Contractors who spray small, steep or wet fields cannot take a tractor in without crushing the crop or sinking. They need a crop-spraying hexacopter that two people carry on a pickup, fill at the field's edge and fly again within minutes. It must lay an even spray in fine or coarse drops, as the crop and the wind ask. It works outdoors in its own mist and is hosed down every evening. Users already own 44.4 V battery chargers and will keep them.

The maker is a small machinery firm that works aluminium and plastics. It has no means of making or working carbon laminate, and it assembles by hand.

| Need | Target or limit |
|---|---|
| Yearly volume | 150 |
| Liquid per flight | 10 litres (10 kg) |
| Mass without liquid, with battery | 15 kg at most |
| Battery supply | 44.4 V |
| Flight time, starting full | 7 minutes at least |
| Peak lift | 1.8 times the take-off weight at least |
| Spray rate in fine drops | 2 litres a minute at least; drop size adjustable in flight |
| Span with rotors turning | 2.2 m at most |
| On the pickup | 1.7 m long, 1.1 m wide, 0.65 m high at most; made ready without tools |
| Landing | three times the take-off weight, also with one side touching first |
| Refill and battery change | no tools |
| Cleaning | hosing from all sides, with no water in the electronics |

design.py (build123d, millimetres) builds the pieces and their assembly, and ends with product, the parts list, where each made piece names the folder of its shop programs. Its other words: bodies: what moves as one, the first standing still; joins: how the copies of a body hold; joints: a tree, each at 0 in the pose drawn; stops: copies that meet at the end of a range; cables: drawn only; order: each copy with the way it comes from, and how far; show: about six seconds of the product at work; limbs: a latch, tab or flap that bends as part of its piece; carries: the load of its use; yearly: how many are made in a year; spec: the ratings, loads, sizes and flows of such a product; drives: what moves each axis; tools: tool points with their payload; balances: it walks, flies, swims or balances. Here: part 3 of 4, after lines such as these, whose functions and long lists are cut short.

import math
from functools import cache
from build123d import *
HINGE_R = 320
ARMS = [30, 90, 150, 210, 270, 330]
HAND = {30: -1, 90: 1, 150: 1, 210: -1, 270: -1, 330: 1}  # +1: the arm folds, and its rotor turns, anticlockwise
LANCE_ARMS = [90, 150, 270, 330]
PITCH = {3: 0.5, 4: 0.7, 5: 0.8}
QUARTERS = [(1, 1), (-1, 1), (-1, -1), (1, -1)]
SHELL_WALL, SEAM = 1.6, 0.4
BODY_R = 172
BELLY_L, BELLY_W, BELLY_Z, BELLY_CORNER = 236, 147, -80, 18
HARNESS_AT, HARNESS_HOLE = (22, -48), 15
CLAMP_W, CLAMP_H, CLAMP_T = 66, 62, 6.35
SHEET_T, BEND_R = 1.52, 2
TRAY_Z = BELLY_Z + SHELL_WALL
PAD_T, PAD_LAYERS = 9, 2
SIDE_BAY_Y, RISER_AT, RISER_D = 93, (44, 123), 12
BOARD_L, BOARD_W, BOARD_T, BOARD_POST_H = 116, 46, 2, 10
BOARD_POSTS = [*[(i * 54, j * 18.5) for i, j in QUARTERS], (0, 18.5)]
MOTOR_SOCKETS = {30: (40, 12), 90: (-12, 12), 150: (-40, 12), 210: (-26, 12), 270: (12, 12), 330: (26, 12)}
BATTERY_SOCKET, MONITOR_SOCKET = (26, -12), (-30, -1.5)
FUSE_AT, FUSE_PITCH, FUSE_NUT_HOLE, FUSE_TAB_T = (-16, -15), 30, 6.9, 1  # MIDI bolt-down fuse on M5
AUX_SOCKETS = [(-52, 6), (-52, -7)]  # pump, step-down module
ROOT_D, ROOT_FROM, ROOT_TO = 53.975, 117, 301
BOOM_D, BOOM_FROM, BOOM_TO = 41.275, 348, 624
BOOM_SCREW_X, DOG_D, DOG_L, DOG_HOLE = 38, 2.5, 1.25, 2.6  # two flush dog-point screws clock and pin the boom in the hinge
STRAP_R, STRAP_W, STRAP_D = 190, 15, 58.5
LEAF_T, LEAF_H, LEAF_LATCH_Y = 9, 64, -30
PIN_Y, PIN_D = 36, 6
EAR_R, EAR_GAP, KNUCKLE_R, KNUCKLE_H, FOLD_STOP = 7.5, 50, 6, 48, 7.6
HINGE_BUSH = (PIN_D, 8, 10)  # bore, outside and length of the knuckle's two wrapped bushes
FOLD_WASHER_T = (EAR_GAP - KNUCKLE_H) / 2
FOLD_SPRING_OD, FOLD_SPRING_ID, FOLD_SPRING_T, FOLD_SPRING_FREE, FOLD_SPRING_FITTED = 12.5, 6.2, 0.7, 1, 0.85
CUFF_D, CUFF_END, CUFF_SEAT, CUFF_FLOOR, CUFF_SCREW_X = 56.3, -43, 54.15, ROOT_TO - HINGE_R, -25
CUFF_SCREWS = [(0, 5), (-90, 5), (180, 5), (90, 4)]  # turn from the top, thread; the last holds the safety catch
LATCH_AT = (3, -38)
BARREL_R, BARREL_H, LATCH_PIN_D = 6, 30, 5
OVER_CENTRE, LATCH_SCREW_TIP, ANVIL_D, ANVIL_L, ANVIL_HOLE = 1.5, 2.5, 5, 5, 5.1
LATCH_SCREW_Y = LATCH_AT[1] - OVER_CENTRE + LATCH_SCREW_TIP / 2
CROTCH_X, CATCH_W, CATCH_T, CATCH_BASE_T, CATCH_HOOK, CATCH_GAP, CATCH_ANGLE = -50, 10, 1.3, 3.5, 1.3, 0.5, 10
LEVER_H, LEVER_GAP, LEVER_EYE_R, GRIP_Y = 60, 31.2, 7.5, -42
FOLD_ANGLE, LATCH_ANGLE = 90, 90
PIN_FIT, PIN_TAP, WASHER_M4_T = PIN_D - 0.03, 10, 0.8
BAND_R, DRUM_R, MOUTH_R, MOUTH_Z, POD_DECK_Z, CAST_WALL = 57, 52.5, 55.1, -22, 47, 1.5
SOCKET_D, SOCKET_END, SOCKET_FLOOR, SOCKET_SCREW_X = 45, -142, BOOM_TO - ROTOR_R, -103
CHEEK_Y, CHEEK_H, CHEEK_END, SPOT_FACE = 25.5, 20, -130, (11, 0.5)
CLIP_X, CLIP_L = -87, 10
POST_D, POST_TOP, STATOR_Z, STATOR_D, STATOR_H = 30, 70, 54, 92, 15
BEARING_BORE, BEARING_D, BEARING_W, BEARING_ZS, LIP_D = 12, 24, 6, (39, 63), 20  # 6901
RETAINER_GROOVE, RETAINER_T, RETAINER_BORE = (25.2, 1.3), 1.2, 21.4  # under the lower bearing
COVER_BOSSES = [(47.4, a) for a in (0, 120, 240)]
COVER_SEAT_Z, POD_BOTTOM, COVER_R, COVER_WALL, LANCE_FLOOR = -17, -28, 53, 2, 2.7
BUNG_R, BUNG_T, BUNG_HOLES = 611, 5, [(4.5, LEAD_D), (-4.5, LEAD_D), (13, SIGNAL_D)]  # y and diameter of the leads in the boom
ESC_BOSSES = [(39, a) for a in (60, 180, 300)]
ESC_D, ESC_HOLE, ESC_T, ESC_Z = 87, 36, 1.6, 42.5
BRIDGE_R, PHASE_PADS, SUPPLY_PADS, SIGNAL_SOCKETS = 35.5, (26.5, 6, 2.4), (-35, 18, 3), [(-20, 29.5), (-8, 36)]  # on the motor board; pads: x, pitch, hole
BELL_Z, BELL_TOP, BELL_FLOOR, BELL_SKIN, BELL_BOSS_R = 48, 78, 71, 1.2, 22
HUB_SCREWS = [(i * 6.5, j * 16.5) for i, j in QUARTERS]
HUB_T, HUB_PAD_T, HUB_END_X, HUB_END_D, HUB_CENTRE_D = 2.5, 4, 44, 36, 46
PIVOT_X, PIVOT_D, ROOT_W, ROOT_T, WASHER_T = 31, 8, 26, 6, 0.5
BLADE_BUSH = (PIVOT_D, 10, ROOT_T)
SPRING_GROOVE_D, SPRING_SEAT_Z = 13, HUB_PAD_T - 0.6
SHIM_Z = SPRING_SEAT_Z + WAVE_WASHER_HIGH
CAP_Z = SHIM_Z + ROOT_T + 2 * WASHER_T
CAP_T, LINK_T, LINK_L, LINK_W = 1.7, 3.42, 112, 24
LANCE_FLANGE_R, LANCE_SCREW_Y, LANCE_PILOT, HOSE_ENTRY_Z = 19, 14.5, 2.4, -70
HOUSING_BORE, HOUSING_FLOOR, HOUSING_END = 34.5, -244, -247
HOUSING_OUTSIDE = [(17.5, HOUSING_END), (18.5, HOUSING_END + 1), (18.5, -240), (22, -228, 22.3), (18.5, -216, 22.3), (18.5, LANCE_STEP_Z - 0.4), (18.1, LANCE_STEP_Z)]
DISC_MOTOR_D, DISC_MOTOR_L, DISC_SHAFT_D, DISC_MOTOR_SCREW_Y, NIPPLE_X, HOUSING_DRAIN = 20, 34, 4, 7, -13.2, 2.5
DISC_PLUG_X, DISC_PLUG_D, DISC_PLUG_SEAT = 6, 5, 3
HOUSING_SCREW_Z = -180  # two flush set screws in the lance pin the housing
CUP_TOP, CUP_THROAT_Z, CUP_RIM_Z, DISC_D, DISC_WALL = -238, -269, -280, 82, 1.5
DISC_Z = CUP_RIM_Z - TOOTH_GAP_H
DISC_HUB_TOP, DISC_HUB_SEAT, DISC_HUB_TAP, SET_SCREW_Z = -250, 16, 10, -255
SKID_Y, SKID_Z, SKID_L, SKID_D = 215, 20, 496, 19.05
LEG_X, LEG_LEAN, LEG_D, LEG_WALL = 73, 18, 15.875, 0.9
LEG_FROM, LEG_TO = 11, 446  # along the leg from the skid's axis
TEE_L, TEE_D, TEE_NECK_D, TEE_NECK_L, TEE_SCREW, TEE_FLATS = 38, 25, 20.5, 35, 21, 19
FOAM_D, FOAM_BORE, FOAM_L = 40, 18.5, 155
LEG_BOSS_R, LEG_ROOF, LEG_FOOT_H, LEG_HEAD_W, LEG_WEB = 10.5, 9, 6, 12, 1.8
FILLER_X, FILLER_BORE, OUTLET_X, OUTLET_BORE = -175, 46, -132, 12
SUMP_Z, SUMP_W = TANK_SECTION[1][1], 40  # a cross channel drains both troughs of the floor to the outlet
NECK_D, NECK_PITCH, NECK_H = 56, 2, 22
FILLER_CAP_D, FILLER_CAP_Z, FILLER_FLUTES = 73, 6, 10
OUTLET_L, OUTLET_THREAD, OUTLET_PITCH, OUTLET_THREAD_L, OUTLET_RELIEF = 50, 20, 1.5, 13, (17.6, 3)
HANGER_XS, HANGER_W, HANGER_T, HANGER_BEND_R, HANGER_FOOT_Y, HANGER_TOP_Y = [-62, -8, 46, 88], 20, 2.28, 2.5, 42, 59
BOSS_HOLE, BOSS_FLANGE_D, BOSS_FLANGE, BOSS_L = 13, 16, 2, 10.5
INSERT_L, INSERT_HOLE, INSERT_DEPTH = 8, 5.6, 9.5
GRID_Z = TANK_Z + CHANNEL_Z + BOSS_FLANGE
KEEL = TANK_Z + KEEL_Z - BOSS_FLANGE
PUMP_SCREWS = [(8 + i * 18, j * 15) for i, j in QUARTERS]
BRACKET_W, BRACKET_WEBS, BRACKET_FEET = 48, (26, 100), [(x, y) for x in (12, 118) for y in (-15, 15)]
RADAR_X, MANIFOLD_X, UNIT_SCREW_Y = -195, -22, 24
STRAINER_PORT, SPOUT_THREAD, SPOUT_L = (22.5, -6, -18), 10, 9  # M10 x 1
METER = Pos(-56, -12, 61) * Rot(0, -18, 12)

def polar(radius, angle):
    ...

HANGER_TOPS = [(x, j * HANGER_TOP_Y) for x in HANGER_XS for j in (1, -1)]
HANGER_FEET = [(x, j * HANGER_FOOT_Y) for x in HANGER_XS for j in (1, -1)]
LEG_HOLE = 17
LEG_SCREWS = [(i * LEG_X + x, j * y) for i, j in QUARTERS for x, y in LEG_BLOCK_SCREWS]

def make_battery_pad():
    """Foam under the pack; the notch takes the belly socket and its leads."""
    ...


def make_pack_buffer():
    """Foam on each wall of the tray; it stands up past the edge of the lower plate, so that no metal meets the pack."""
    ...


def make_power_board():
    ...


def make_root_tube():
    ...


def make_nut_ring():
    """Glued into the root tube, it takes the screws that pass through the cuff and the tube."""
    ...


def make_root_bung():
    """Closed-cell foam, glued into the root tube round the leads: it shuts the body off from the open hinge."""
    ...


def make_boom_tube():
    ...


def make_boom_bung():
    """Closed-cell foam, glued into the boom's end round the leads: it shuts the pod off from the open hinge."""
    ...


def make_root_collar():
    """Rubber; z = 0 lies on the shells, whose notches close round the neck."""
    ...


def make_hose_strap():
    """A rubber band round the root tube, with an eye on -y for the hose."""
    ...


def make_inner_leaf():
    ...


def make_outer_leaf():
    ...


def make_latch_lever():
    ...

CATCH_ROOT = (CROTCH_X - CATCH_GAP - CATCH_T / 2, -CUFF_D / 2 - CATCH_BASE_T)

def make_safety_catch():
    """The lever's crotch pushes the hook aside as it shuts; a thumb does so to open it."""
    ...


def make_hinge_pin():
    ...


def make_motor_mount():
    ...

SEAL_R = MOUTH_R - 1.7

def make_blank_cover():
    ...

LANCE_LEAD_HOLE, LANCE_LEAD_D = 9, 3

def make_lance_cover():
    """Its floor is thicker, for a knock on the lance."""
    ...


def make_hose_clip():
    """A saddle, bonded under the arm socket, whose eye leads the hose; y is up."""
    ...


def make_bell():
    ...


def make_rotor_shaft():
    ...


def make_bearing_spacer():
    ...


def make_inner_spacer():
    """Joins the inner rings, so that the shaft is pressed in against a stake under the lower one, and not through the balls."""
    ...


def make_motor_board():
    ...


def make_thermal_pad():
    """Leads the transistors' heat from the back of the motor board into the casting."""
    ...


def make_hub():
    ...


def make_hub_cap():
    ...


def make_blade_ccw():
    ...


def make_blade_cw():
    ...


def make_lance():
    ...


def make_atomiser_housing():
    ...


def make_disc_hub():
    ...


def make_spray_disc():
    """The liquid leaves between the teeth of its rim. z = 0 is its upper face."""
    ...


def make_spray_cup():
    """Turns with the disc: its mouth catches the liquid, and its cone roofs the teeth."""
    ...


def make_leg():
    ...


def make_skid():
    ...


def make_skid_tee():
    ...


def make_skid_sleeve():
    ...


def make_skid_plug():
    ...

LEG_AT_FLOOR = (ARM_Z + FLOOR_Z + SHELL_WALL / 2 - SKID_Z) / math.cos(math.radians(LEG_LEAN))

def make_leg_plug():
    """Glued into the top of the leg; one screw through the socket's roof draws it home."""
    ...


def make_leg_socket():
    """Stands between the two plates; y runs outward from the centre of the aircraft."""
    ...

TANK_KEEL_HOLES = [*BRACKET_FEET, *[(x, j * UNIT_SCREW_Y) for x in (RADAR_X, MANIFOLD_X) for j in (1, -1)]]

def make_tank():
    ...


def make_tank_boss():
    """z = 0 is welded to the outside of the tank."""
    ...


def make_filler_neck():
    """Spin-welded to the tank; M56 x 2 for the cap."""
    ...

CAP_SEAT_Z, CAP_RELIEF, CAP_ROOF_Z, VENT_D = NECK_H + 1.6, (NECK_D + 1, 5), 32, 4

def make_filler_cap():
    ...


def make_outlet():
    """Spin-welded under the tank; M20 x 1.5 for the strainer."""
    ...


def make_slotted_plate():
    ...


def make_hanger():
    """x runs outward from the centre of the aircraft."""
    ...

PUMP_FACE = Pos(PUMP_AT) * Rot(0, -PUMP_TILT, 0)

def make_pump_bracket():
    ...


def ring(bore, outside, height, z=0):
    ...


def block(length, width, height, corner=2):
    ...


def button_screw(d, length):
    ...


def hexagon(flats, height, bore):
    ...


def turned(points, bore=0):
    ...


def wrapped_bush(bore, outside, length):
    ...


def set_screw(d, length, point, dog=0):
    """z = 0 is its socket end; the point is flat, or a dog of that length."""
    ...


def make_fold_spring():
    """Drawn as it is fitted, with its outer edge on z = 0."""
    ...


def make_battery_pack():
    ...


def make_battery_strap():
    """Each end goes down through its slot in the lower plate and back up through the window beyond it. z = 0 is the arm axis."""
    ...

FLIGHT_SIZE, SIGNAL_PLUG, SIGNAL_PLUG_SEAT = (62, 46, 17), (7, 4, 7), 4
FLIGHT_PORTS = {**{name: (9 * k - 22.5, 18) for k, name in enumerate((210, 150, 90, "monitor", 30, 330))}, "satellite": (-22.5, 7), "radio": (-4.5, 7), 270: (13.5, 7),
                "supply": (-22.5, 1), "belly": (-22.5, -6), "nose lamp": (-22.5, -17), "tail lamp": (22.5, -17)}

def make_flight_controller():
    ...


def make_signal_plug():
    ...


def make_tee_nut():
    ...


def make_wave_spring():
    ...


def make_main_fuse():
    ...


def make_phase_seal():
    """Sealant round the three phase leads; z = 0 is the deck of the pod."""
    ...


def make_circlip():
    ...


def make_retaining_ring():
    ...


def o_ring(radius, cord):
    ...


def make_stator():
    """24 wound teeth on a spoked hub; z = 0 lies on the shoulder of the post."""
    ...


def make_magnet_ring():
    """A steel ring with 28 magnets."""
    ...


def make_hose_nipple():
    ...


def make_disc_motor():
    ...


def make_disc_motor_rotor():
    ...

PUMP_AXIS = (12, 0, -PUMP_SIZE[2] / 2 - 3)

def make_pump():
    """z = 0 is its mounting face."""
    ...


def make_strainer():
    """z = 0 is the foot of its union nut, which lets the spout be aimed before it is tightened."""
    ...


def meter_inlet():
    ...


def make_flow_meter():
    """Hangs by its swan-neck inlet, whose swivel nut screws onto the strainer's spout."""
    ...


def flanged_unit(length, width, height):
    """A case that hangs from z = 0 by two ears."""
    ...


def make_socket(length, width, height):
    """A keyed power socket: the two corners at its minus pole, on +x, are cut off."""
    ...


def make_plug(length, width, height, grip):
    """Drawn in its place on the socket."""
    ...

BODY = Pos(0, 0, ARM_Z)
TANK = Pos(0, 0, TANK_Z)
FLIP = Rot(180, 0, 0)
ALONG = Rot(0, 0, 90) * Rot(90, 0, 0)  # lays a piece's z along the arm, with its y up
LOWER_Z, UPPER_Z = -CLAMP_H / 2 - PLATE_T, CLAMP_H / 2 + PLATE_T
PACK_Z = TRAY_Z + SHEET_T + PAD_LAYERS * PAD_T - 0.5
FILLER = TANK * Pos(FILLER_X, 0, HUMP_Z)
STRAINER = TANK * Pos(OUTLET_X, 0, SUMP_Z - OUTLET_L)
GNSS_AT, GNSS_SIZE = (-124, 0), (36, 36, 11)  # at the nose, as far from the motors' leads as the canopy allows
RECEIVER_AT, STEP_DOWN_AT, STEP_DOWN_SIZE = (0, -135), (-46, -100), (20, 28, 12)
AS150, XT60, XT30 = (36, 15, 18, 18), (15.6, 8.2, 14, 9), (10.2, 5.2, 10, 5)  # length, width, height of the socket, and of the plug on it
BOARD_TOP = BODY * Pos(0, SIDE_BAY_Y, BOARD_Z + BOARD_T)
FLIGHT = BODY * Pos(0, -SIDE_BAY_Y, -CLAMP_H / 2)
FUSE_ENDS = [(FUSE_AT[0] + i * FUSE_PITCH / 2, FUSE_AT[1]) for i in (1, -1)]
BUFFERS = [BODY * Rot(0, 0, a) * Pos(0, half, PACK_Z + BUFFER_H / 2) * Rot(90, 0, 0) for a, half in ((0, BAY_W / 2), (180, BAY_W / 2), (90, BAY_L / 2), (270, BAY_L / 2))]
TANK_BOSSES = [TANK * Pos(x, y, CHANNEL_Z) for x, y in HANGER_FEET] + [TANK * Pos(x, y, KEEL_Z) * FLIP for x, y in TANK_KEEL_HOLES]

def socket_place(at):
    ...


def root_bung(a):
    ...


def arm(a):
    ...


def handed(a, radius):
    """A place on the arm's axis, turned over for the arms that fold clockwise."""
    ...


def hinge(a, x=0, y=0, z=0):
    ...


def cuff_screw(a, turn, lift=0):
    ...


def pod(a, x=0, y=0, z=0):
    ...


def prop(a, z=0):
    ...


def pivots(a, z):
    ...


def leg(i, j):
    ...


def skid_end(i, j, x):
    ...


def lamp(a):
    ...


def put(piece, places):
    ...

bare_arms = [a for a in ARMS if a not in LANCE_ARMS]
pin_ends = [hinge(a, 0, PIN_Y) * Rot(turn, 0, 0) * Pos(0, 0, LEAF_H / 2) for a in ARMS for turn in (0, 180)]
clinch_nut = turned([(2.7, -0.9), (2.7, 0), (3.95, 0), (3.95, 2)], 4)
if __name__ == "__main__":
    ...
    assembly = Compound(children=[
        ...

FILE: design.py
        *put(block(30, 12, 3), [lamp(a) * Pos(0, 0, -SHELL_WALL - 3) for a in (0, 180)]),  # Status lamp
        BODY * Pos(*HARNESS_AT, BELLY_Z) * turned([(7, -14), (7, -4), (9, -4), (9, 0), (HARNESS_HOLE / 2, 0), (HARNESS_HOLE / 2, 8), (6.5, 8), (6.5, 13)]),  # Belly socket-1
        BODY * Pos(*HARNESS_AT, TRAY_Z + SHEET_T) * hexagon(18, 3, HARNESS_HOLE),  # Belly nut-1
        *put(make_battery_pad(), [BODY * Pos(0, 0, TRAY_Z + SHEET_T + k * PAD_T) for k in range(PAD_LAYERS)]),  # Battery pad
        *put(make_pack_buffer(), BUFFERS),  # Pack buffer
        BODY * Pos(0, 0, PACK_Z) * make_battery_pack(),  # Battery pack-1
        BODY * make_battery_strap(),  # Battery strap-1
        *put(hexagon(5.5, BOARD_POST_H, 3), [BODY * Pos(x, SIDE_BAY_Y + y, -CLAMP_H / 2) for x, y in BOARD_POSTS]),  # Board post
        *put(button_screw(3, 6), [BODY * Pos(x, SIDE_BAY_Y + y, LOWER_Z) * FLIP for x, y in BOARD_POSTS]),  # Post screw
        BOARD_TOP * Pos(0, 0, -BOARD_T) * make_power_board(),  # Power board-1
        *put(button_screw(3, 6), [BOARD_TOP * Pos(at) for at in BOARD_POSTS]),  # Power board screw
        BOARD_TOP * Pos(BATTERY_SOCKET) * make_socket(*AS150[:3]),  # Battery socket-1
        BOARD_TOP * Pos(BATTERY_SOCKET) * make_plug(*AS150),  # Battery plug-1
        BOARD_TOP * Pos(FUSE_AT) * Rot(0, 0, 90) * make_main_fuse(),  # Main fuse-1
        *put(turned([(FUSE_NUT_HOLE / 2, -1.5), (FUSE_NUT_HOLE / 2, 0), (4.75, 0), (4.75, 3.5)], 5), [BOARD_TOP * Pos(*at, -BOARD_T) * FLIP for at in FUSE_ENDS]),  # Fuse nut
        *put(button_screw(5, 8), [BOARD_TOP * Pos(*at, FUSE_TAB_T) for at in FUSE_ENDS]),  # Fuse screw
        *put(make_socket(*XT60[:3]), [socket_place(at) for at in MOTOR_SOCKETS.values()]),  # Motor socket
        *put(make_plug(*XT60), [socket_place(at) for at in MOTOR_SOCKETS.values()]),  # Motor plug
        *put(make_socket(*XT30[:3]), [socket_place(at) for at in AUX_SOCKETS]),  # Supply socket
        *put(make_plug(*XT30), [socket_place(at) for at in AUX_SOCKETS]),  # Supply plug
        FLIGHT * make_flight_controller(),  # Flight controller-1
        *put(make_signal_plug(), [FLIGHT * Pos(*at, FLIGHT_SIZE[2] - SIGNAL_PLUG_SEAT) for at in FLIGHT_PORTS.values()]),  # Signal plug
        BODY * Pos(*STEP_DOWN_AT, -CLAMP_H / 2) * block(*STEP_DOWN_SIZE),  # Step-down module-1
        BODY * Pos(*GNSS_AT, UPPER_Z) * block(*GNSS_SIZE, 8),  # Satellite receiver-1
        BODY * Pos(*RECEIVER_AT, UPPER_Z) * block(42, 28, 11),  # Radio receiver-1

        *put(make_root_tube(), [handed(a, ROOT_FROM) for a in ARMS]),  # Root tube
        *put(make_root_bung(), [root_bung(a) for a in ARMS]),  # Root bung
        *put(make_nut_ring(), [handed(a, HINGE_R + CUFF_SCREW_X) for a in ARMS]),  # Nut ring
        *put(make_root_collar(), [arm(a) * Pos(BODY_R, 0, 0) * ALONG for a in ARMS]),  # Root collar
        *put(make_hose_strap(), [arm(a) * Pos(STRAP_R, 0, 0) * ALONG for a in ARMS]),  # Hose strap
        *put(make_inner_leaf(), [handed(a, HINGE_R) for a in ARMS]),  # Inner leaf
        *put(button_screw(5, 6), [cuff_screw(a, turn) for a in ARMS for turn, _ in CUFF_SCREWS[:3]]),  # Spigot screw
        *put(make_safety_catch(), [handed(a, HINGE_R) for a in ARMS]),  # Safety catch
        *put(button_screw(4, 10), [cuff_screw(a, CUFF_SCREWS[3][0], CATCH_BASE_T) for a in ARMS]),  # Catch screw
        *put(set_screw(4, 5, LATCH_SCREW_TIP), [hinge(a, 5 - LEAF_T, LATCH_SCREW_Y) * Rot(0, 90, 0) for a in ARMS]),  # Latch screw
        *put(make_outer_leaf(), [handed(a, HINGE_R) for a in ARMS]),  # Outer leaf
        *put(wrapped_bush(*HINGE_BUSH), [hinge(a, 0, PIN_Y, z) for a in ARMS for z in (KNUCKLE_H / 2 - HINGE_BUSH[2], -KNUCKLE_H / 2)]),  # Hinge bush
        *put(ring(6.1, 12, FOLD_WASHER_T), [hinge(a, 0, PIN_Y, KNUCKLE_H / 2) for a in ARMS]),  # Fold washer
        *put(ring(PIN_D, 12, FOLD_WASHER_T - FOLD_SPRING_FITTED), [hinge(a, 0, PIN_Y, FOLD_SPRING_FITTED - EAR_GAP / 2) for a in ARMS]),  # Fold shim
        *put(make_fold_spring(), [hinge(a, 0, PIN_Y, -EAR_GAP / 2) for a in ARMS]),  # Fold spring
        *put(make_hinge_pin(), [hinge(a, 0, PIN_Y) for a in ARMS]),  # Hinge pin
        *put(ring(4.3, 9, WASHER_M4_T), pin_ends),  # Pin washer
        *put(button_screw(4, 8), [end * Pos(0, 0, WASHER_M4_T) for end in pin_ends]),  # Pin screw
        *put(make_latch_lever(), [handed(a, HINGE_R) for a in ARMS]),  # Latch lever
        *put(ring(0, ANVIL_D, ANVIL_L), [hinge(a, -LEAF_T, LATCH_AT[1]) * Rot(0, -90, 0) for a in ARMS]),  # Latch anvil
        *put(ring(0, LATCH_PIN_D, LEVER_H), [hinge(a, *LATCH_AT, -LEVER_H / 2) for a in ARMS]),  # Latch pin
        *put(ring(5.3, 10, 0.5), [hinge(a, *LATCH_AT, z) for a in ARMS for z in (BARREL_H / 2, -BARREL_H / 2 - 0.5)]),  # Latch washer
        *put(make_boom_tube(), [arm(a) * Pos(BOOM_FROM, 0, 0) for a in ARMS]),  # Boom tube
        *put(set_screw(4, 5, DOG_D, DOG_L), [hinge(a, BOOM_SCREW_X) * Rot(turn, 0, 0) * Pos(0, 0, BOOM_D / 2 + 5 - DOG_L) for a in ARMS for turn in (0, 180)]),  # Boom screw
        *put(make_boom_bung(), [arm(a) * Pos(BUNG_R, 0, 0) * ALONG for a in ARMS]),  # Boom bung

        *put(make_motor_mount(), [pod(a) for a in ARMS]),  # Motor mount
        *put(button_screw(4, 6), [pod(a, SOCKET_SCREW_X) * Rot(turn, 0, 0) * Pos(0, 0, CHEEK_Y - SPOT_FACE[1]) for a in ARMS for turn in (90, -90)]),  # Socket screw
        *put(make_hose_clip(), [pod(a, CLIP_X) * ALONG for a in ARMS]),  # Hose clip
        *put(ring(16.4, BEARING_D, BEARING_W), [pod(a, z=z) for a in ARMS for z in BEARING_ZS]),  # Bearing outer ring
        *put(ring(BEARING_BORE, 15.8, BEARING_W), [pod(a, z=z) for a in ARMS for z in BEARING_ZS]),  # Bearing inner ring
        *put(make_bearing_spacer(), [pod(a, z=BEARING_ZS[0] + BEARING_W) for a in ARMS]),  # Bearing spacer
        *put(make_inner_spacer(), [pod(a, z=BEARING_ZS[0] + BEARING_W) for a in ARMS]),  # Inner spacer
        *put(make_retaining_ring(), [pod(a, z=BEARING_ZS[0] - RETAINER_T - 0.05) for a in ARMS]),  # Retaining ring
        *put(make_stator(), [pod(a, z=STATOR_Z) for a in ARMS]),  # Stator
        *put(make_phase_seal(), [pod(a, PHASE_PADS[0], 0, POD_DECK_Z) for a in ARMS]),  # Phase seal
        *put(make_magnet_ring(), [pod(a, z=BELL_FLOOR) for a in ARMS]),  # Magnet ring
        *put(make_bell(), [prop(a, -BELL_TOP) for a in ARMS]),  # Bell
        *put(make_rotor_shaft(), [pod(a) for a in ARMS]),  # Rotor shaft
        *put(ring(12.1, 16, 2), [pod(a, z=BELL_FLOOR - 2) for a in ARMS]),  # Shim
        *put(make_circlip(), [pod(a, z=BEARING_ZS[0] - 1.05) for a in ARMS]),  # Circlip
        *put(make_thermal_pad(), [pod(a, z=ESC_Z) for a in ARMS]),  # Thermal pad
        *put(make_motor_board(), [pod(a, z=ESC_Z) * FLIP for a in ARMS]),  # Motor board
        *put(button_screw(3, 6), [pod(a, *polar(*boss), ESC_Z - ESC_T) * FLIP for a in ARMS for boss in ESC_BOSSES]),  # Board screw
        *put(o_ring(SEAL_R + 0.8, 2), [pod(a, z=MOUTH_Z + 2.8) for a in ARMS]),  # Pod seal
        *put(make_lance_cover(), [pod(a) for a in LANCE_ARMS]),  # Lance cover
        *put(make_blank_cover(), [pod(a) for a in bare_arms]),  # Blank cover
        *put(button_screw(3, 8), [pod(a, *polar(*boss), COVER_SEAT_Z - COVER_WALL) * FLIP for a in ARMS for boss in COVER_BOSSES]),  # Cover screw

        *put(make_hub(), [prop(a) for a in ARMS]),  # Hub
        *put(button_screw(4, 8), [prop(a, HUB_T) * Pos(at) for a in ARMS for at in HUB_SCREWS]),  # Hub screw
        *put(make_wave_spring(), [place for a in ARMS for place in pivots(a, SPRING_SEAT_Z)]),  # Wave spring
        *put(ring(8, 14, WASHER_T), [place for a in ARMS for place in pivots(a, SHIM_Z)]),  # Blade shim
        *put(make_blade_ccw(), [place for a in ARMS if HAND[a] > 0 for place in pivots(a, SHIM_Z + WASHER_T + ROOT_T / 2)]),  # Blade CCW
        *put(make_blade_cw(), [place for a in ARMS if HAND[a] < 0 for place in pivots(a, SHIM_Z + WASHER_T + ROOT_T / 2)]),  # Blade CW
        *put(wrapped_bush(*BLADE_BUSH), [place for a in ARMS for place in pivots(a, SHIM_Z + WASHER_T)]),  # Blade bush
        *put(ring(8.4, 16, WASHER_T), [place for a in ARMS for place in pivots(a, CAP_Z - WASHER_T)]),  # Blade washer
        *put(make_hub_cap(), [prop(a, CAP_Z) for a in ARMS]),  # Hub cap
        *put(button_screw(5, 12), [place for a in ARMS for place in pivots(a, CAP_Z + LINK_T)]),  # Pivot screw

        *put(make_lance(), [pod(a) for a in LANCE_ARMS]),  # Lance
        *put(turned([(0.3, -9.5), (1.45, -7.18), (1.45, 0), (2.75, 0), (2.75, 1.39), (1.8, 2.41)]), [pod(a, 0, j * LANCE_SCREW_Y, POD_BOTTOM + LANCE_FLOOR) for a in LANCE_ARMS for j in (1, -1)]),  # Lance screw
        *put(block(18, 30, 7), [pod(a, 26, 0, POD_BOTTOM + LANCE_FLOOR) for a in LANCE_ARMS]),  # Disc driver
        *put(turned([(LANCE_LEAD_HOLE / 2 - 0.05, -LANCE_FLOOR), (LANCE_LEAD_HOLE / 2 - 0.05, 0), (6.5, 0), (4, 2)], LANCE_LEAD_D), [pod(a, z=POD_BOTTOM + LANCE_FLOOR) for a in LANCE_ARMS]),  # Lead seal
        *put(make_atomiser_housing(), [pod(a) for a in LANCE_ARMS]),  # Atomiser housing
        *put(set_screw(3, 4, 2), [pod(a, z=HOUSING_SCREW_Z) * Rot(turn, 0, 0) * Pos(0, 0, HOUSING_OUTSIDE[-2][0] - 0.1) for a in LANCE_ARMS for turn in (90, -90)]),  # Housing screw
        *put(make_hose_nipple(), [pod(a, NIPPLE_X) for a in LANCE_ARMS]),  # Hose nipple
        *put(make_disc_motor(), [pod(a, z=HOUSING_FLOOR) for a in LANCE_ARMS]),  # Disc motor
        *put(make_disc_motor_rotor(), [pod(a, z=HOUSING_FLOOR) for a in LANCE_ARMS]),  # Disc motor rotor
        *put(turned([(DISC_PLUG_D / 2, -DISC_PLUG_SEAT), (DISC_PLUG_D / 2, 0), (3.5, 0), (3.5, 9), (2, 12)]), [pod(a, DISC_PLUG_X, 0, HOUSING_FLOOR + DISC_MOTOR_L) for a in LANCE_ARMS]),  # Disc plug
        *put(button_screw(3, 6), [pod(a, 0, j * DISC_MOTOR_SCREW_Y, HOUSING_END) * FLIP for a in LANCE_ARMS for j in (1, -1)]),  # Disc motor screw
        *put(make_disc_hub(), [pod(a) for a in LANCE_ARMS]),  # Disc hub
        *put(set_screw(3, 4, 2), [pod(a, 5.5, 0, SET_SCREW_Z) * Rot(0, 90, 0) for a in LANCE_ARMS]),  # Set screw
        *put(make_spray_cup(), [pod(a) for a in LANCE_ARMS]),  # Spray cup
        *put(make_spray_disc(), [pod(a, z=DISC_Z) for a in LANCE_ARMS]),  # Spray disc
        *put(ring(4.3, 9, WASHER_M4_T), [pod(a, z=DISC_Z - DISC_WALL - 0.5) * FLIP for a in LANCE_ARMS]),  # Disc washer
        *put(button_screw(4, 8), [pod(a, z=DISC_Z - DISC_WALL - 0.5 - WASHER_M4_T) * FLIP for a in LANCE_ARMS]),  # Disc screw

        *put(make_leg_socket(), [BODY * Pos(i * LEG_X, 0, -CLAMP_H / 2) * Rot(0, 0, 90 - 90 * j) for i, j in QUARTERS]),  # Leg socket
        *put(button_screw(4, 8), [BODY * Pos(x, y, z) * Rot(turn, 0, 0) for z, turn in ((LOWER_Z, 180), (UPPER_Z, 0)) for x, y in LEG_SCREWS]),  # Leg socket screw
        *put(make_leg(), [leg(i, j) for i, j in QUARTERS]),  # Leg
        *put(make_leg_plug(), [leg(i, j) * Pos(0, 0, LEG_TO) for i, j in QUARTERS]),  # Leg plug
        *put(ring(LEG_D + 0.05, LEG_HOLE - 0.05, 8, -4), [leg(i, j) * Pos(0, 0, LEG_AT_FLOOR) for i, j in QUARTERS]),  # Leg seal
        *put(button_screw(4, 12), [leg(i, j) * Pos(0, 0, LEG_TO + LEG_ROOF) for i, j in QUARTERS]),  # Leg screw
        *put(make_skid_tee(), [leg(i, j) for i, j in QUARTERS]),  # Skid tee
        *put(button_screw(4, 25), [leg(i, j) * Pos(0, TEE_FLATS / 2, TEE_SCREW) * Rot(-90, 0, 0) for i, j in QUARTERS]),  # Tee screw
        *put(make_tee_nut(), [leg(i, j) * Pos(0, -TEE_FLATS / 2, TEE_SCREW) * Rot(90, 0, 0) for i, j in QUARTERS]),  # Tee nut
        *put(make_skid(), [Pos(0, j * SKID_Y, SKID_Z) for j in (1, -1)]),  # Skid
        *put(make_skid_sleeve(), [skid_end(i, j, SKID_L / 2 - FOAM_L) for i, j in QUARTERS]),  # Skid sleeve
        *put(make_skid_plug(), [skid_end(i, j, SKID_L / 2) for i, j in QUARTERS]),  # Skid plug

        TANK * make_tank(),  # Tank-1
        *put(make_tank_boss(), TANK_BOSSES),  # Tank boss
        *put(ring(4, INSERT_HOLE + 0.08, INSERT_L, BOSS_FLANGE - INSERT_L), TANK_BOSSES),  # Tank insert
        FILLER * make_filler_neck(),  # Filler neck-1
        FILLER * make_filler_cap(),  # Filler cap-1
        FILLER * ring(FILLER_BORE, CAP_RELIEF[0] + 0.2, 2, CAP_SEAT_Z - 2),  # Cap gasket-1
        FILLER * Pos(0, 0, CAP_ROOF_Z) * turned([(1.8, -9), (3.5, -1), (5, -1), (5, 0), (VENT_D / 2 + 0.1, 0), (VENT_D / 2 + 0.1, 6)], 2.5),  # Vent valve-1
        TANK * Pos(OUTLET_X, 0, SUMP_Z) * make_outlet(),  # Outlet-1
        Pos(0, 0, GRID_Z) * make_slotted_plate(),  # Slotted plate-1
        *put(make_hanger(), [Pos(x, 0, GRID_Z + SHEET_T) * Rot(0, 0, math.copysign(90, y)) for x, y in HANGER_FEET]),  # Hanger
        *put(clinch_nut, [BODY * Pos(x, y, BELLY_Z - HANGER_T) * FLIP for x, y in HANGER_TOPS]),  # Hanger nut
        *put(button_screw(4, 10), [Pos(x, y, GRID_Z + SHEET_T + HANGER_T) for x, y in HANGER_FEET]),  # Tank screw
        *put(button_screw(4, 8), [BODY * Pos(x, y, TRAY_Z + SHEET_T) for x, y in HANGER_TOPS]),  # Hanger screw
        STRAINER * Pos(0, 0, OUTLET_THREAD_L - OUTLET_RELIEF[1] / 2) * o_ring((OUTLET_RELIEF[0] + OUTLET_THREAD) / 4, 1.5),  # Outlet seal-1
        STRAINER * make_strainer(),  # Strainer-1
        METER * make_flow_meter(),  # Flow meter-1
        Pos(0, 0, KEEL) * make_pump_bracket(),  # Pump bracket-1
        PUMP_FACE * make_pump(),  # Pump-1
        PUMP_FACE * Pos(PUMP_AXIS) * Rot(90, 0, 0) * ring(0, 24, 60, -30),  # Pump rotor-1
        *put(button_screw(4, 8), [PUMP_FACE * Pos(x, y, SHEET_T) for x, y in PUMP_SCREWS]),  # Pump screw
        Pos(RADAR_X, 0, KEEL) * flanged_unit(46, 36, 13),  # Height radar-1
        Pos(MANIFOLD_X, 0, KEEL) * flanged_unit(30, 36, 17),  # Manifold-1
        *put(button_screw(4, 10), [Pos(x, y, KEEL - (SHEET_T if (x, y) in BRACKET_FEET else 3)) * FLIP for x, y in TANK_KEEL_HOLES]),  # Keel screw
    ])


# ======== The product

def at(place, *point):
    return [round(v, 2) for v in (place * Pos(*point)).position] if point else [round(v, 2) for v in place.position]


def way(place, *direction):
    return [round(v, 5) for v in (place * Pos(*direction)).position - place.position]


def of(k, *names, each=1):
    """The copies that belong to the k-th arm, lance or leg."""
    return [f"{name}-{k * each + n + 1}" for name in names for n in range(each)]


def every(name, count):
    return of(0, name, each=count)


def blades(a):
    return of([b for b in ARMS if HAND[b] == HAND[a]].index(a), "Blade CCW" if HAND[a] > 0 else "Blade CW", each=2)


def cover(a):
    return of(LANCE_ARMS.index(a), "Lance cover")[0] if a in LANCE_ARMS else of([b for b in ARMS if b not in LANCE_ARMS].index(a), "Blank cover")[0]


def made(material, finish, **more):
    return {"material": material, "finish": finish, **more}


def bought(name, finish=None, grams=None, **more):
    return {"bought": name, **({"finish": finish} if finish else {}), **({"grams": grams} if grams else {}), **more}


def thread(d, start, end, male=False, pitch=None):
    return {"male": male, "d": d, "pitch": pitch or PITCH[d], "from": list(start), "to": list(end)}


ALU, SHEET_ALU, NYLON = "aluminium 6061-T6", "aluminium 5052-H32", "PA6-GF30"
BLACK, CARBON, PLASTIC, ORANGE, RUBBER = "#26272a anodised aluminium", "#2b2d31 anodised aluminium", "#26272a plastic", "#ee7026 plastic", "black rubber"
RED, PALE, GREY = "#b3201a plastic", "#c9c9c6 plastic", "#55565a plastic"
MOTOR = "frameless outrunner motor 9215, 150 rpm/V, 44.4 V, 45 A peak"
DISC_MOTOR = "sealed brushless atomiser motor 2034, 44.4 V 25 W, 12,000 rpm"
PUMP = "brushless motor with diaphragm pump head and driver, 44 V 60 W, 5 L/min, 3.5 bar, IP67, 8 mm push-in ports"

pieces = {
    **{name: made("aluminium 7075-T6", CARBON) for name in ("Lower plate", "Upper plate", "Leg")},
    "Hub": made("aluminium 7075-T6", BLACK),
    **{name: made(ALU, CARBON) for name in ("Root tube", "Boom tube", "Skid")},
    **{name: made(ALU, BLACK) for name in ("Root clamp", "Inner leaf", "Outer leaf", "Latch lever", "Bell", "Hub cap", "Atomiser housing", "Leg socket")},
    **{name: made(ALU, "aluminium") for name in ("Bearing spacer", "Inner spacer", "Nut ring", "Disc hub", "Leg plug")},
    **{name: made(SHEET_ALU, BLACK) for name in ("Battery tray", "Slotted plate", "Hanger", "Pump bracket")},
    **{name: made("ASA", ORANGE) for name in ("Canopy", "Lower shell")},
    **{name: made("PA12", PLASTIC) for name in ("Canopy stud", "Lamp bezel", "Hose clip", "Skid tee", "Safety catch")},
    **{name: made(NYLON, PLASTIC) for name in ("Lance cover", "Blank cover", "Lance")},
    **{name: made(NYLON, "#3c414a plastic") for name in ("Blade CCW", "Blade CW")},
    **{name: made("acetal (POM)", PLASTIC) for name in ("Spray cup", "Spray disc")},
    "Filler cap": made("PP", PLASTIC),
    **{name: made("rubber EPDM", RUBBER) for name in ("Root collar", "Hose strap")},
    "Hinge pin": made("stainless steel 420", "stainless steel"),
    "Rotor shaft": made("stainless steel 303", "stainless steel"),
    **{name: made("HDPE", "#9a9aa3 plastic") for name in ("Tank", "Filler neck", "Outlet", "Tank boss")},
    "Motor mount": made("aluminium A380", "#26272a paint"),
    "Skid plug": made("PA6", "#55565a plastic"),
    **{name: made("foam", "#38383b plastic") for name in ("Skid sleeve", "Battery pad", "Pack buffer", "Boom bung", "Root bung")},
    "Thermal pad": made("silicone", "#7f9cc0 plastic"),
    "Lamp window": made("acrylic", "#d8d8de plastic"),
    "Power board": made("FR4", "#1c1c1e plastic"),
    "Motor board": made("FR4", "#1d5c34 plastic"),
}
for name, piece in pieces.items():
    piece["folder"] = name.lower().replace(" ", "_")
pieces["Filler neck"]["threads"] = [thread(NECK_D, (0, 0, NECK_H), (0, 0, FILLER_CAP_Z), True, NECK_PITCH)]
pieces["Filler cap"]["threads"] = [thread(NECK_D, (0, 0, FILLER_CAP_Z), (0, 0, CAP_SEAT_Z - CAP_RELIEF[1]), False, NECK_PITCH)]

# Screws into metal are set with threadlocker, and those of the pod, its cover and its lance with sealant; no join names these
SCREWS = {"M3x6": ["Post screw", "Power board screw", "Board screw", "Disc motor screw"], "M3x8": ["Locating screw", "Cover screw"], "M3x10": ["Lower clamp screw", "Upper clamp screw"],
          "M3x25": ["Pinch screw"], "M4x6": ["Socket screw"], "M4x8": ["Pin screw", "Hub screw", "Disc screw", "Hanger screw", "Pump screw", "Leg socket screw", "Tray screw"],
          "M4x10": ["Tank screw", "Keel screw", "Catch screw"], "M4x12": ["Leg screw"], "M4x25": ["Tee screw"], "M5x6": ["Spigot screw"], "M5x8": ["Fuse screw"], "M5x12": ["Pivot screw"]}
pieces |= {name: bought(f"ISO7380 {size}", "stainless steel") for size, names in SCREWS.items() for name in names}
pieces |= {
    "Tray nut": bought("CLINCH M4"),
    "Hanger nut": bought("CLINCH M4"),
    "Pin washer": bought("ISO7089 M4", "stainless steel"),
    "Disc washer": bought("ISO7089 M4", "stainless steel"),
    "Tee nut": bought("ISO10511 M4"),
    "Latch screw": bought("ISO4026 M4x5", "stainless steel"),  # with a nylon locking patch
    "Set screw": bought("ISO4026 M3x4", "stainless steel"),
    "Housing screw": bought("ISO4026 M3x4", "stainless steel"),

    "Boom screw": bought("dog-point set screw ISO 4028 M4 x 5, with locking patch", "blackened steel", 0.3, material="stainless steel", threads=[thread(4, (0, 0, 0), (0, 0, DOG_L - 5), True)]),
    "Latch anvil": bought("hardened and ground cylindrical roller 5 x 5, 60 HRC", "bright steel", 0.77, material="stainless steel 440C"),
    "Fold spring": bought(f"disc spring DIN 2093 A, 12.5 x 6.2 x 0.7, {FOLD_SPRING_FREE} high when free, 660 N", "stainless steel", 0.51, material="stainless spring steel", flexible=True),
    "Fold shim": bought("shim ring 6 x 12 x 0.15, DIN 988", "stainless steel", 0.1, material="stainless steel"),
    "Fold washer": bought("fibre friction washer 6.1 x 12 x 1", PLASTIC, 0.12, material="vulcanised fibre"),
    "Retaining ring": bought("split retaining ring without lugs for a 24 bore, groove 25.2 x 1.3", "stainless steel", 1.2, material="stainless spring steel", flexible=True),
    "Blade bush": bought("wrapped composite bush 8 x 10 x 6", "tin-plated steel", 1.3, material="mild steel strip with sintered bronze and PTFE lining"),
    "Vent valve": bought("duckbill vent valve for a 4 mm hole, opens inward at 5 mbar, FKM", RUBBER, 0.4, material="rubber FKM"),
    **{name: bought("T-section sealing strip 10 x 3 with beads, closed-cell EPDM, cut to length", RUBBER, grams, material="foam rubber EPDM") for name, grams in (("End seal", 1.1), ("Side seal", 1.2))},
    "Battery strap": bought("hook-and-loop battery strap 25 x 1.5", PLASTIC, 8, material="nylon webbing", flexible=True),
    "Lance screw": bought("TAPPING 2.9x9.5"),
    "Latch pin": bought("ISO2338 5x60", "blackened steel"),
    "Latch washer": bought("DIN137 M5"),
    "Wave spring": bought("wave spring washer for bearing 624, 12.6 x 10 x 0.2, 15 N", "bright steel", 0.072, material="spring steel", flexible=True),
    "Blade shim": bought("shim ring 8 x 14 x 0.5, steel, DIN 988", "bright steel", 0.41, material="steel"),
    "Bearing outer ring": bought("BEARING 6901", grams=7),
    "Bearing inner ring": bought("BEARING 6901", grams=3),
    "Pod seal": bought("ORING 106x2"),
    "Outlet seal": bought("ORING 17x1.5"),
    **{name: bought("two-part polyurethane potting compound, cured in place", GREY, 0.3, material="polyurethane") for name in ("Phase seal", "Lead seal", "Leg seal")},
    "Main fuse": bought("MIDI bolt-down fuse 200 A 58 V", "#c96a1e plastic", 4, material="copper"),
    "Fuse nut": bought("knurled broaching nut M5 for circuit boards, 6.9 hole, 9.5 x 3.5", "brass", 1.7, material="brass", threads=[thread(5, (0, 0, -1.5), (0, 0, 3.5))]),
    "Board post": bought("hexagon standoff M3 x 10, female-female, 5.5 across flats, aluminium", "aluminium", 0.5, material="aluminium", threads=[thread(3, (0, 0, 0), (0, 0, BOARD_POST_H))]),
    "Tank insert": bought("heat-set insert M4 x 8, knurl 6.3, for a 5.6 hole", "brass", 1, material="brass", threads=[thread(4, (0, 0, BOSS_FLANGE), (0, 0, BOSS_FLANGE - INSERT_L))]),
    "Grommet": bought("rubber grommet for a 12 mm hole, 12 x 8, 1.5 mm panel", RUBBER, 0.91, material="rubber", flexible=True),
    "Cap gasket": bought("cap gasket 46 x 57.2 x 2, FKM", RUBBER, 3, material="rubber FKM"),
    "Hinge bush": bought("wrapped composite bush 6 x 8 x 10", "tin-plated steel", 1.65, material="mild steel strip with sintered bronze and PTFE lining"),
    "Blade washer": bought("PTFE washer 8.4 x 16 x 0.5", PLASTIC, 0.2, material="PTFE"),
    "Shim": bought("spacer ring 12 x 16 x 2", "steel", 1.3, material="steel"),
    "Circlip": bought("shaft circlip DIN 471 12 x 1, groove 11.5 x 1.1", "blackened steel", 0.5, material="spring steel", flexible=True),
    "Hose nipple": bought("press-in hose stem 4 x 50 with barb for 6 x 4 hose, bore 2.5", "stainless steel", 3, material="stainless steel"),
    "Stator": bought(MOTOR, "copper", 264, material="steel"),
    "Magnet ring": bought(MOTOR, "steel", 104, material="steel"),
    "Disc motor": bought(DISC_MOTOR, "aluminium", 32, material="aluminium", threads=[thread(3, (0, y, 0), (0, y, 5)) for y in (DISC_MOTOR_SCREW_Y, -DISC_MOTOR_SCREW_Y)]),
    "Disc motor rotor": bought(DISC_MOTOR, "steel", 15, material="stainless steel"),
    "Disc driver": bought("potted brushless speed controller 44.4 V 2 A", PLASTIC, 7),
    "Disc plug": bought("sealed keyed 3-pole plug, 60 V 3 A", PLASTIC, 1, material="PA6"),
    "Pump": bought(PUMP, "#33302e plastic", 320, threads=[thread(4, (x, y, 0), (x, y, -8)) for x, y in PUMP_SCREWS]),
    "Pump rotor": bought(PUMP, "steel", 70),
    "Strainer": bought("sump strainer 50 mesh with tank-empty sensor and swivel union nut M20 x 1.5", "#33302e plastic", 38, material="PP", threads=[
        thread(OUTLET_THREAD, (0, 0, OUTLET_THREAD_L - OUTLET_RELIEF[1]), (0, 0, -2), False, OUTLET_PITCH), thread(SPOUT_THREAD, STRAINER_PORT, at(Pos(STRAINER_PORT), SPOUT_L, 0, 0), True, 1)]),
    "Flow meter": bought("in-line pulse flow meter 0.2 to 6 L/min, with sealed swivel-nut inlet M10 x 1, 8 mm push-in outlet and junction box", "#33302e plastic", 30, material="PP",
                         threads=[thread(SPOUT_THREAD, at(meter_inlet()), at(meter_inlet(), 0, 0, SPOUT_L + 0.5), False, 1)]),
    "Manifold": bought("push-in manifold, one 8 mm inlet and four 6 mm outlets with drip stops", PLASTIC, 22, material="PP"),
    "Height radar": bought("24 GHz height radar, CAN, 12 V 1.5 W", PLASTIC, 45),
    "Battery pack": bought("sheathed lithium polymer pack 12S 44.4 V 16 Ah 25C, with handle, protection board, thermistor and CAN gauge", "#30343c plastic", 3900),
    "Flight controller": bought("flight controller with gyroscopes, accelerometers and barometer, 12 V 3 W", "#3a3c40 paint", 75),
    "Signal plug": bought("keyed latching signal plug, 1.25 pitch", "white plastic", 0.1, material="PA6"),
    "Step-down module": bought("step-down module 44.4 V to 12 V 3 A, fused", "#3a3c40 paint", 16),
    "Satellite receiver": bought("GNSS receiver with compass, CAN, 5 V 0.5 W", PLASTIC, 28),
    "Radio receiver": bought("2.4 GHz control and telemetry receiver, 5 V 1 W", PLASTIC, 16),
    "Status lamp": bought("LED status lamp module 5 V 0.5 W", "white plastic", 2),
    "Belly socket": bought("sealed 12-pole panel socket M15 x 1 with plug and side exit, 60 V 5 A", PLASTIC, 10, threads=[thread(HARNESS_HOLE, (0, 0, 0), (0, 0, 8), True, 1)]),
    "Belly nut": bought("panel nut M15 x 1, 18 across flats", PLASTIC, 0.4, material="PA6", threads=[thread(HARNESS_HOLE, (0, 0, 0), (0, 0, 3), False, 1)]),
    **{f"{use} {half}": bought(f"{series} {half}", finish, grams, material="PA6") for half in ("socket", "plug") for use, series, finish, grams in (
        ("Battery", "AS150U anti-spark 150 A, 280 A for 30 s, with four data pins,", PLASTIC, 18), ("Motor", "XT60 60 A", "#f0b020 plastic", 3.5), ("Supply", "XT30 30 A", "#f0b020 plastic", 1))},
}

UPWARD, DOWNWARD = [0, 0, 1], [0, 0, -1]
bodies = {"frame": ["Lower plate-1"], "cap": ["Filler cap-1", "Cap gasket-1", "Vent valve-1"], "pump rotor": ["Pump rotor-1"]}
joints = [{"name": "filler cap", "type": "screw", "on": "frame", "moves": "cap", "at": at(FILLER), "axis": UPWARD, "pitch": NECK_PITCH, "range": [0, 2880], "comes_out": True},
          {"name": "pump", "type": "hinge", "on": "frame", "moves": "pump rotor", "at": at(PUMP_FACE, *PUMP_AXIS), "axis": [0, 1, 0]}]
drives = [{"joint": "pump", "by": ["Pump-1", "Pump rotor-1"], "rated": 0.14, "peak": 0.3, "speed": 18000}]
stops, limbs = [], []
joins = [["Cap gasket-1", "Filler cap-1", "press"], ["Vent valve-1", "Filler cap-1", "press"], ["Filler neck-1", "Tank-1", "weld"], ["Outlet-1", "Tank-1", "weld"],
         ["Battery pad-1", "Battery tray-1", "glue"], ["Battery pad-2", "Battery pad-1", "glue"], ["Battery strap-1", "Lower plate-1", "tie"], ["Flight controller-1", "Lower plate-1", "glue"], ["Step-down module-1", "Lower plate-1", "glue"],
         ["Satellite receiver-1", "Upper plate-1", "glue"], ["Radio receiver-1", "Upper plate-1", "glue"]]
joins += [[copy, host, how] for name, count, host, how in (("Pack buffer", 4, "Battery tray-1", "glue"), ("End seal", 2, "Lower shell-1", "glue"), ("Side seal", 4, "Lower shell-1", "glue"),
                                                           ("Leg seal", 4, "Lower shell-1", "glue"), ("Tank boss", 16, "Tank-1", "weld")) for copy in every(name, count)]
joins += [[copy, host, "press"] for name, count, host in (("Tray nut", 4, "Battery tray-1"), ("Fuse nut", 2, "Power board-1"), ("Signal plug", len(FLIGHT_PORTS), "Flight controller-1"))
          for copy in every(name, count)]
joins += [[*of(k, *pair), "press"] for pair, count in ((("Hanger nut", "Hanger"), 8), (("Tank insert", "Tank boss"), 16)) for k in range(count)]
for use, count in (("Battery", 1), ("Motor", 6), ("Supply", 2)):
    for k in range(count):
        socket, plug = of(k, f"{use} socket", f"{use} plug")
        joins += [[socket, "Power board-1", "solder"], [plug, socket, "press"]]
for k in range(2):
    stud, grommet, bezel, window, status = of(k, "Canopy stud", "Grommet", "Lamp bezel", "Lamp window", "Status lamp")
    joins += [[stud, "Canopy-1", "glue"], [stud, grommet, "snap"], [grommet, "Upper plate-1", "snap"], [bezel, "Lower shell-1", "glue"], [window, bezel, "glue"], [status, "Lower shell-1", "glue"]]
for k, (i, j) in enumerate(QUARTERS):
    skid = "Skid-1" if j > 0 else "Skid-2"
    joins += [[*of(k, "Leg plug", "Leg"), "glue"], [*of(k, "Skid tee"), skid, "glue"], [*of(k, "Skid sleeve"), skid, "press"], [*of(k, "Skid plug"), skid, "glue"]]


def folded_blades(a, inward=1):
    return {f"blade {a} A": 90 * inward, f"blade {a} B": -90 * inward}


for k, a in enumerate(ARMS):
    bodies[f"arm {a}"] = [*of(k, "Outer leaf", "Boom tube", "Boom bung", "Motor mount", "Hose clip", "Bearing spacer", "Retaining ring", "Stator", "Phase seal", "Thermal pad", "Motor board", "Pod seal"), cover(a),
                          *of(k, "Hinge bush", "Boom screw", "Socket screw", "Bearing outer ring", "Latch washer", each=2), *of(k, "Board screw", "Cover screw", each=3)]
    bodies[f"lever {a}"] = of(k, "Latch lever", "Latch pin", "Latch anvil")
    bodies[f"rotor {a}"] = [*of(k, "Bell", "Magnet ring", "Rotor shaft", "Shim", "Inner spacer", "Circlip", "Hub", "Hub cap"), *of(k, "Hub screw", each=4),
                            *of(k, "Bearing inner ring", "Wave spring", "Blade shim", "Blade washer", "Pivot screw", each=2)]
    axis, neighbour = [0, 0, HAND[a]], (a + 60 * HAND[a]) % 360
    joints += [
        {"name": f"fold {a}", "type": "hinge", "on": "frame", "moves": f"arm {a}", "at": at(hinge(a, 0, PIN_Y)), "axis": axis, "range": [0, FOLD_ANGLE],
         "after": {f"catch {a}": CATCH_ANGLE, f"latch {a}": LATCH_ANGLE, **folded_blades(a), **folded_blades(neighbour, -1)}, "holds_by": of(k, "Fold washer", "Outer leaf")},
        {"name": f"latch {a}", "type": "hinge", "on": f"arm {a}", "moves": f"lever {a}", "at": at(hinge(a, *LATCH_AT)), "axis": axis, "range": [0, LATCH_ANGLE],
         "after": {f"catch {a}": CATCH_ANGLE}, "holds_by": of(k, "Safety catch", "Latch lever")},
        {"name": f"rotor {a}", "type": "hinge", "on": f"arm {a}", "moves": f"rotor {a}", "at": at(prop(a)), "axis": axis}]
    limbs.append({"name": f"catch {a}", "of": of(k, "Safety catch")[0], "box": [[CROTCH_X - 5, GRIP_Y - 6, -CATCH_W], [CROTCH_X + 3, CATCH_ROOT[1] - 1, CATCH_W]],
                  "at": at(hinge(a, CATCH_ROOT[0], CATCH_ROOT[1] - 1)), "axis": [0, 0, -HAND[a]], "range": [0, CATCH_ANGLE]})
    # 0.064 N m/A; 66 N of thrust at rated and 90 N at peak. Level hover with 10 litres asks 47.7 N of the front pair
    drives.append({"joint": f"rotor {a}", "by": of(k, "Stator", "Magnet ring"), "rated": 2.1, "peak": 2.9, "speed": 34800})
    stops += [{"joint": f"fold {a}", "at": end, "between": of(k, "Outer leaf", "Inner leaf")} for end in (0, FOLD_ANGLE)]
    stops += [{"joint": f"latch {a}", "at": 0, "between": of(k, "Latch lever", "Inner leaf")}, {"joint": f"latch {a}", "at": LATCH_ANGLE, "between": of(k, "Latch lever", "Outer leaf")}]
    for side, copy, bush, washer, place in zip("AB", blades(a), of(k, "Blade bush", each=2), of(k, "Blade shim", each=2), pivots(a, HUB_PAD_T)):
        name = f"blade {a} {side}"
        bodies[name] = [copy, bush]
        joins.append([bush, copy, "press"])
        joints.append({"name": name, "type": "hinge", "on": f"rotor {a}", "moves": name, "at": at(place), "axis": UPWARD, "range": [-90, 90], "holds_by": [washer, copy]})
        stops += [{"joint": name, "at": end, "between": [copy, *of(k, "Hub")]} for end in (-90, 90)]
    joins += [[*of(k, *pair), "glue"] for pair in (("Inner leaf", "Root tube"), ("Outer leaf", "Boom tube"), ("Motor mount", "Boom tube"), ("Hose clip", "Motor mount"),
                                                   ("Stator", "Motor mount"), ("Magnet ring", "Bell"), ("Boom bung", "Boom tube"), ("Phase seal", "Motor mount"),
                                                   ("Root bung", "Root tube"), ("Nut ring", "Root tube"), ("Latch anvil", "Latch lever"))]
    joins += [[*of(k, *pair), "press"] for pair in (("Root collar", "Root tube"), ("Hose strap", "Root tube"), ("Latch pin", "Latch lever"), ("Rotor shaft", "Bell"))]
    joins += [[copy, *of(k, host), how] for name, host, how in (("Root clamp", "Root tube", "clamp"), ("Hinge bush", "Outer leaf", "press"), ("Bearing outer ring", "Motor mount", "press"),
                                                                ("Bearing inner ring", "Rotor shaft", "press")) for copy in of(k, name, each=2)]
for k, a in enumerate(LANCE_ARMS):
    bodies[f"arm {a}"] += [*of(k, "Lance", "Disc driver", "Lead seal", "Atomiser housing", "Hose nipple", "Disc motor", "Disc plug"), *of(k, "Lance screw", "Disc motor screw", "Housing screw", each=2)]
    bodies[f"disc {a}"] = of(k, "Disc motor rotor", "Disc hub", "Set screw", "Spray cup", "Spray disc", "Disc washer", "Disc screw")
    joints.append({"name": f"disc {a}", "type": "hinge", "on": f"arm {a}", "moves": f"disc {a}", "at": at(pod(a, z=DISC_Z)), "axis": DOWNWARD})  # this way round, drag tightens its screw
    # At 0.02 N m a disc throws 0.56 L/min at 12,000 rpm, for fine drops, and its share of the pump's open flow at 5,400 rpm, for coarse ones
    drives.append({"joint": f"disc {a}", "by": of(k, "Disc motor", "Disc motor rotor"), "rated": 0.02, "peak": 0.05, "speed": 72000})
    joins += [[*of(k, "Disc plug", "Disc motor"), "press"], [*of(k, "Disc driver", "Lance cover"), "glue"], [*of(k, "Lead seal", "Lance cover"), "glue"],
              [*of(k, "Hose nipple", "Atomiser housing"), "press"], [*of(k, "Spray cup", "Spray disc"), "weld"]]


def step(copies, direction=None, travel=40):
    return {"put": copies, **({"from": direction, "travel": travel} if direction else {})}


def poured(copies):
    return {"put": copies, "in_place": "poured"}


def group(name, steps, direction, travel):
    return [{"group": name, "steps": steps}, step([f"@{name}"], direction, travel)]


def lance_steps(k, a):
    outward, pins = way(arm(a), 1, 0, 0), of(k, "Housing screw", each=2)
    return [step(of(k, "Atomiser housing")), step(of(k, "Hose nipple"), UPWARD, 90), step(of(k, "Disc motor", "Disc motor rotor"), UPWARD, 100), step(of(k, "Disc motor screw", each=2), DOWNWARD),
            step(of(k, "Disc hub"), DOWNWARD), step(of(k, "Set screw"), outward, 25),
            *group(f"disc {a}", [step(of(k, "Spray disc")), step(of(k, "Spray cup"), UPWARD)], DOWNWARD, 60), step(of(k, "Disc washer"), DOWNWARD), step(of(k, "Disc screw"), DOWNWARD),
            step(of(k, "Disc plug"), UPWARD), step(of(k, "Lance"), UPWARD), step(pins[:1], way(arm(a), 0, -1, 0), 20), step(pins[1:], way(arm(a), 0, 1, 0), 20),
            step([cover(a)], UPWARD), step(of(k, "Lance screw", each=2), UPWARD), step(of(k, "Disc driver"), UPWARD), poured(of(k, "Lead seal"))]


def arm_steps(k, a):
    """A whole arm is built on the bench, from its pod inward."""
    inward, side = way(arm(a), -1, 0, 0), way(arm(a), 0, HAND[a], 0)
    other = [-v for v in side]
    outer, inner = of(k, "Bearing outer ring", each=2), of(k, "Bearing inner ring", each=2)
    bell = [step(of(k, "Bell")), step(of(k, "Rotor shaft"), UPWARD, 50), step(of(k, "Magnet ring"), DOWNWARD), step(of(k, "Shim"), DOWNWARD)]
    lid = [*(lance_steps(LANCE_ARMS.index(a), a) if a in LANCE_ARMS else [step([cover(a)])]), step(of(k, "Pod seal"), UPWARD)]
    bushes, washers, screws, radial = of(k, "Hinge bush", each=2), of(k, "Latch washer", each=2), of(k, "Socket screw", each=2), of(k, "Spigot screw", each=3)
    outward, pins = [-v for v in inward], of(k, "Boom screw", each=2)
    root = [step(of(k, "Root tube")), step(of(k, "Nut ring"), outward, 20), step(of(k, "Root bung"), inward, 20), step(of(k, "Inner leaf"), outward),
            step(radial[:1], [0, 0, HAND[a]]), step(radial[1:2], side), step(radial[2:], [0, 0, -HAND[a]]), step(of(k, "Safety catch"), other, 20), step(of(k, "Catch screw"), other, 20),
            step(of(k, "Latch screw"), outward, 20), step(of(k, "Hose strap"), inward, 100), step(of(k, "Root collar"), inward, 80)]
    lever = [step(of(k, "Latch lever")), step(of(k, "Latch anvil"), outward, 30)]
    return [step(of(k, "Motor mount")), step([outer[1], inner[1]], DOWNWARD, 100), step(of(k, "Bearing spacer", "Inner spacer"), DOWNWARD, 100), step([outer[0], inner[0]], DOWNWARD, 100),
            step(of(k, "Retaining ring"), DOWNWARD, 80),
            step(of(k, "Stator"), UPWARD), poured(of(k, "Phase seal")), *group(f"bell {a}", bell, UPWARD, 50), step(of(k, "Circlip"), DOWNWARD, 80),
            step(of(k, "Thermal pad"), DOWNWARD, 80), step(of(k, "Motor board"), DOWNWARD, 80), step(of(k, "Board screw", each=3), DOWNWARD, 80),
            *group(f"boom {a}", [step(of(k, "Boom tube")), step(of(k, "Boom bung"), outward, 30)], inward, 80),
            step(screws[:1], way(arm(a), 0, -1, 0)), step(screws[1:], way(arm(a), 0, 1, 0)), step(of(k, "Hose clip"), DOWNWARD),
            *group(f"cover {a}", lid, DOWNWARD, 40), step(of(k, "Cover screw", each=3), DOWNWARD),
            step(of(k, "Outer leaf"), inward, 50), step(pins[:1], UPWARD), step(pins[1:], DOWNWARD), step(bushes[:1], UPWARD), step(bushes[1:], DOWNWARD), *group(f"root {a}", root, inward, 40),
            *[step(of(k, name), side, 20) for name in ("Fold washer", "Fold shim", "Fold spring")], step(of(k, "Hinge pin"), UPWARD, 80),
            *[step([copy], end) for name in ("Pin washer", "Pin screw") for copy, end in zip(of(k, name, each=2), (UPWARD, DOWNWARD))],
            step(washers, other), *group(f"lever {a}", lever, other, 40), step(of(k, "Latch pin"), UPWARD, 80)]


board = [step(["Power board-1"]), step(every("Fuse nut", 2), DOWNWARD), step(["Battery socket-1", *every("Motor socket", 6), *every("Supply socket", 2)], UPWARD),
         step(["Main fuse-1"], UPWARD), step(every("Fuse screw", 2), UPWARD)]
order = [step(["Lower plate-1"]), step(every("Root clamp", 12), UPWARD), step(every("Lower clamp screw", 24), DOWNWARD), step(every("Leg socket", 4), UPWARD, 80), step(every("Leg socket screw", 8), DOWNWARD),
         step(every("Board post", 5), UPWARD), step(every("Post screw", 5), DOWNWARD),
         *group("tray", [step(["Battery tray-1"]), step(every("Tray nut", 4), DOWNWARD), *[step([pad], UPWARD, 60) for pad in every("Battery pad", PAD_LAYERS)]], DOWNWARD, 40), step(every("Tray screw", 4), UPWARD, 80),
         *[step(of(k, "Pack buffer"), way(place, 0, 0, 1), 20) for k, place in enumerate(BUFFERS)],
         *group("power board", board, UPWARD, 70), step(every("Power board screw", 5), UPWARD, 70), step(["Flight controller-1", "Step-down module-1"], UPWARD, 70)]
shell = [step(["Lower shell-1"]), step([*every("End seal", 2), *every("Side seal", 4)], UPWARD, 20)]
for k, a in enumerate((0, 180)):
    shell += [step(of(k, "Lamp bezel"), way(lamp(a), 0, 0, 1)), step(of(k, "Lamp window"), way(lamp(a), 0, 0, 1)), step(of(k, "Status lamp"), way(lamp(a), 0, 0, -1))]
order += [*group("lower shell", shell, DOWNWARD, 100), step(["Belly socket-1"], DOWNWARD), step(["Belly nut-1"], UPWARD)]
order += group("tank", [
    step(["Tank-1"]), *[step(of(k, name, each=8), end) for name in ("Tank boss", "Tank insert") for k, end in enumerate((UPWARD, DOWNWARD))], step(["Filler neck-1"], UPWARD), step(["Outlet-1"], DOWNWARD),
    step(["Outlet seal-1"], DOWNWARD), step(["Strainer-1"], DOWNWARD), step(["Slotted plate-1"], UPWARD, 60),
    *[s for k in range(8) for s in group(f"hanger {k + 1}", [step(of(k, "Hanger")), step(of(k, "Hanger nut"), DOWNWARD, 8)], UPWARD, 60)], step(every("Tank screw", 8), UPWARD, 100),
    *group("pump", [step(["Pump-1", "Pump rotor-1"]), step(["Pump bracket-1"], UPWARD), step(every("Pump screw", 4), way(PUMP_FACE, 0, 0, 1), 15)], DOWNWARD, 40),
    step(["Height radar-1", "Manifold-1"], DOWNWARD), step(every("Keel screw", 8), DOWNWARD, 130), step(["Flow meter-1"], [1, 0, 0], 15),
    *group("cap", [step(["Filler cap-1"]), step(["Cap gasket-1", "Vent valve-1"], DOWNWARD)], UPWARD, 30)], DOWNWARD, 60)
order += [step(every("Hanger screw", 8), UPWARD, 120)]
for j, legs in ((1, (0, 1)), (-1, (2, 3))):
    down, out = way(leg(1, j), 0, 0, -1), way(leg(1, j), 0, 1, 0)
    skid = [step(["Skid-1" if j > 0 else "Skid-2"])] + [step(of(k, name), [QUARTERS[k][0], 0, 0], 210) for name in ("Skid tee", "Skid sleeve", "Skid plug") for k in legs]
    up = [-v for v in down]
    for k in legs:
        order += [*group(f"leg {k + 1}", [step(of(k, "Leg")), step(of(k, "Leg plug"), up)], down, 320), step(of(k, "Leg screw"), up), poured(of(k, "Leg seal"))]
    order += [*group(f"skid {j}", skid, down, 40),
              step([f"Tee screw-{k + 1}" for k in legs], out), step([f"Tee nut-{k + 1}" for k in legs], [-v for v in out], 20)]
for k, a in enumerate(ARMS):
    order += group(f"arm {a}", arm_steps(k, a), way(arm(a), 1, 0, 0), 80)
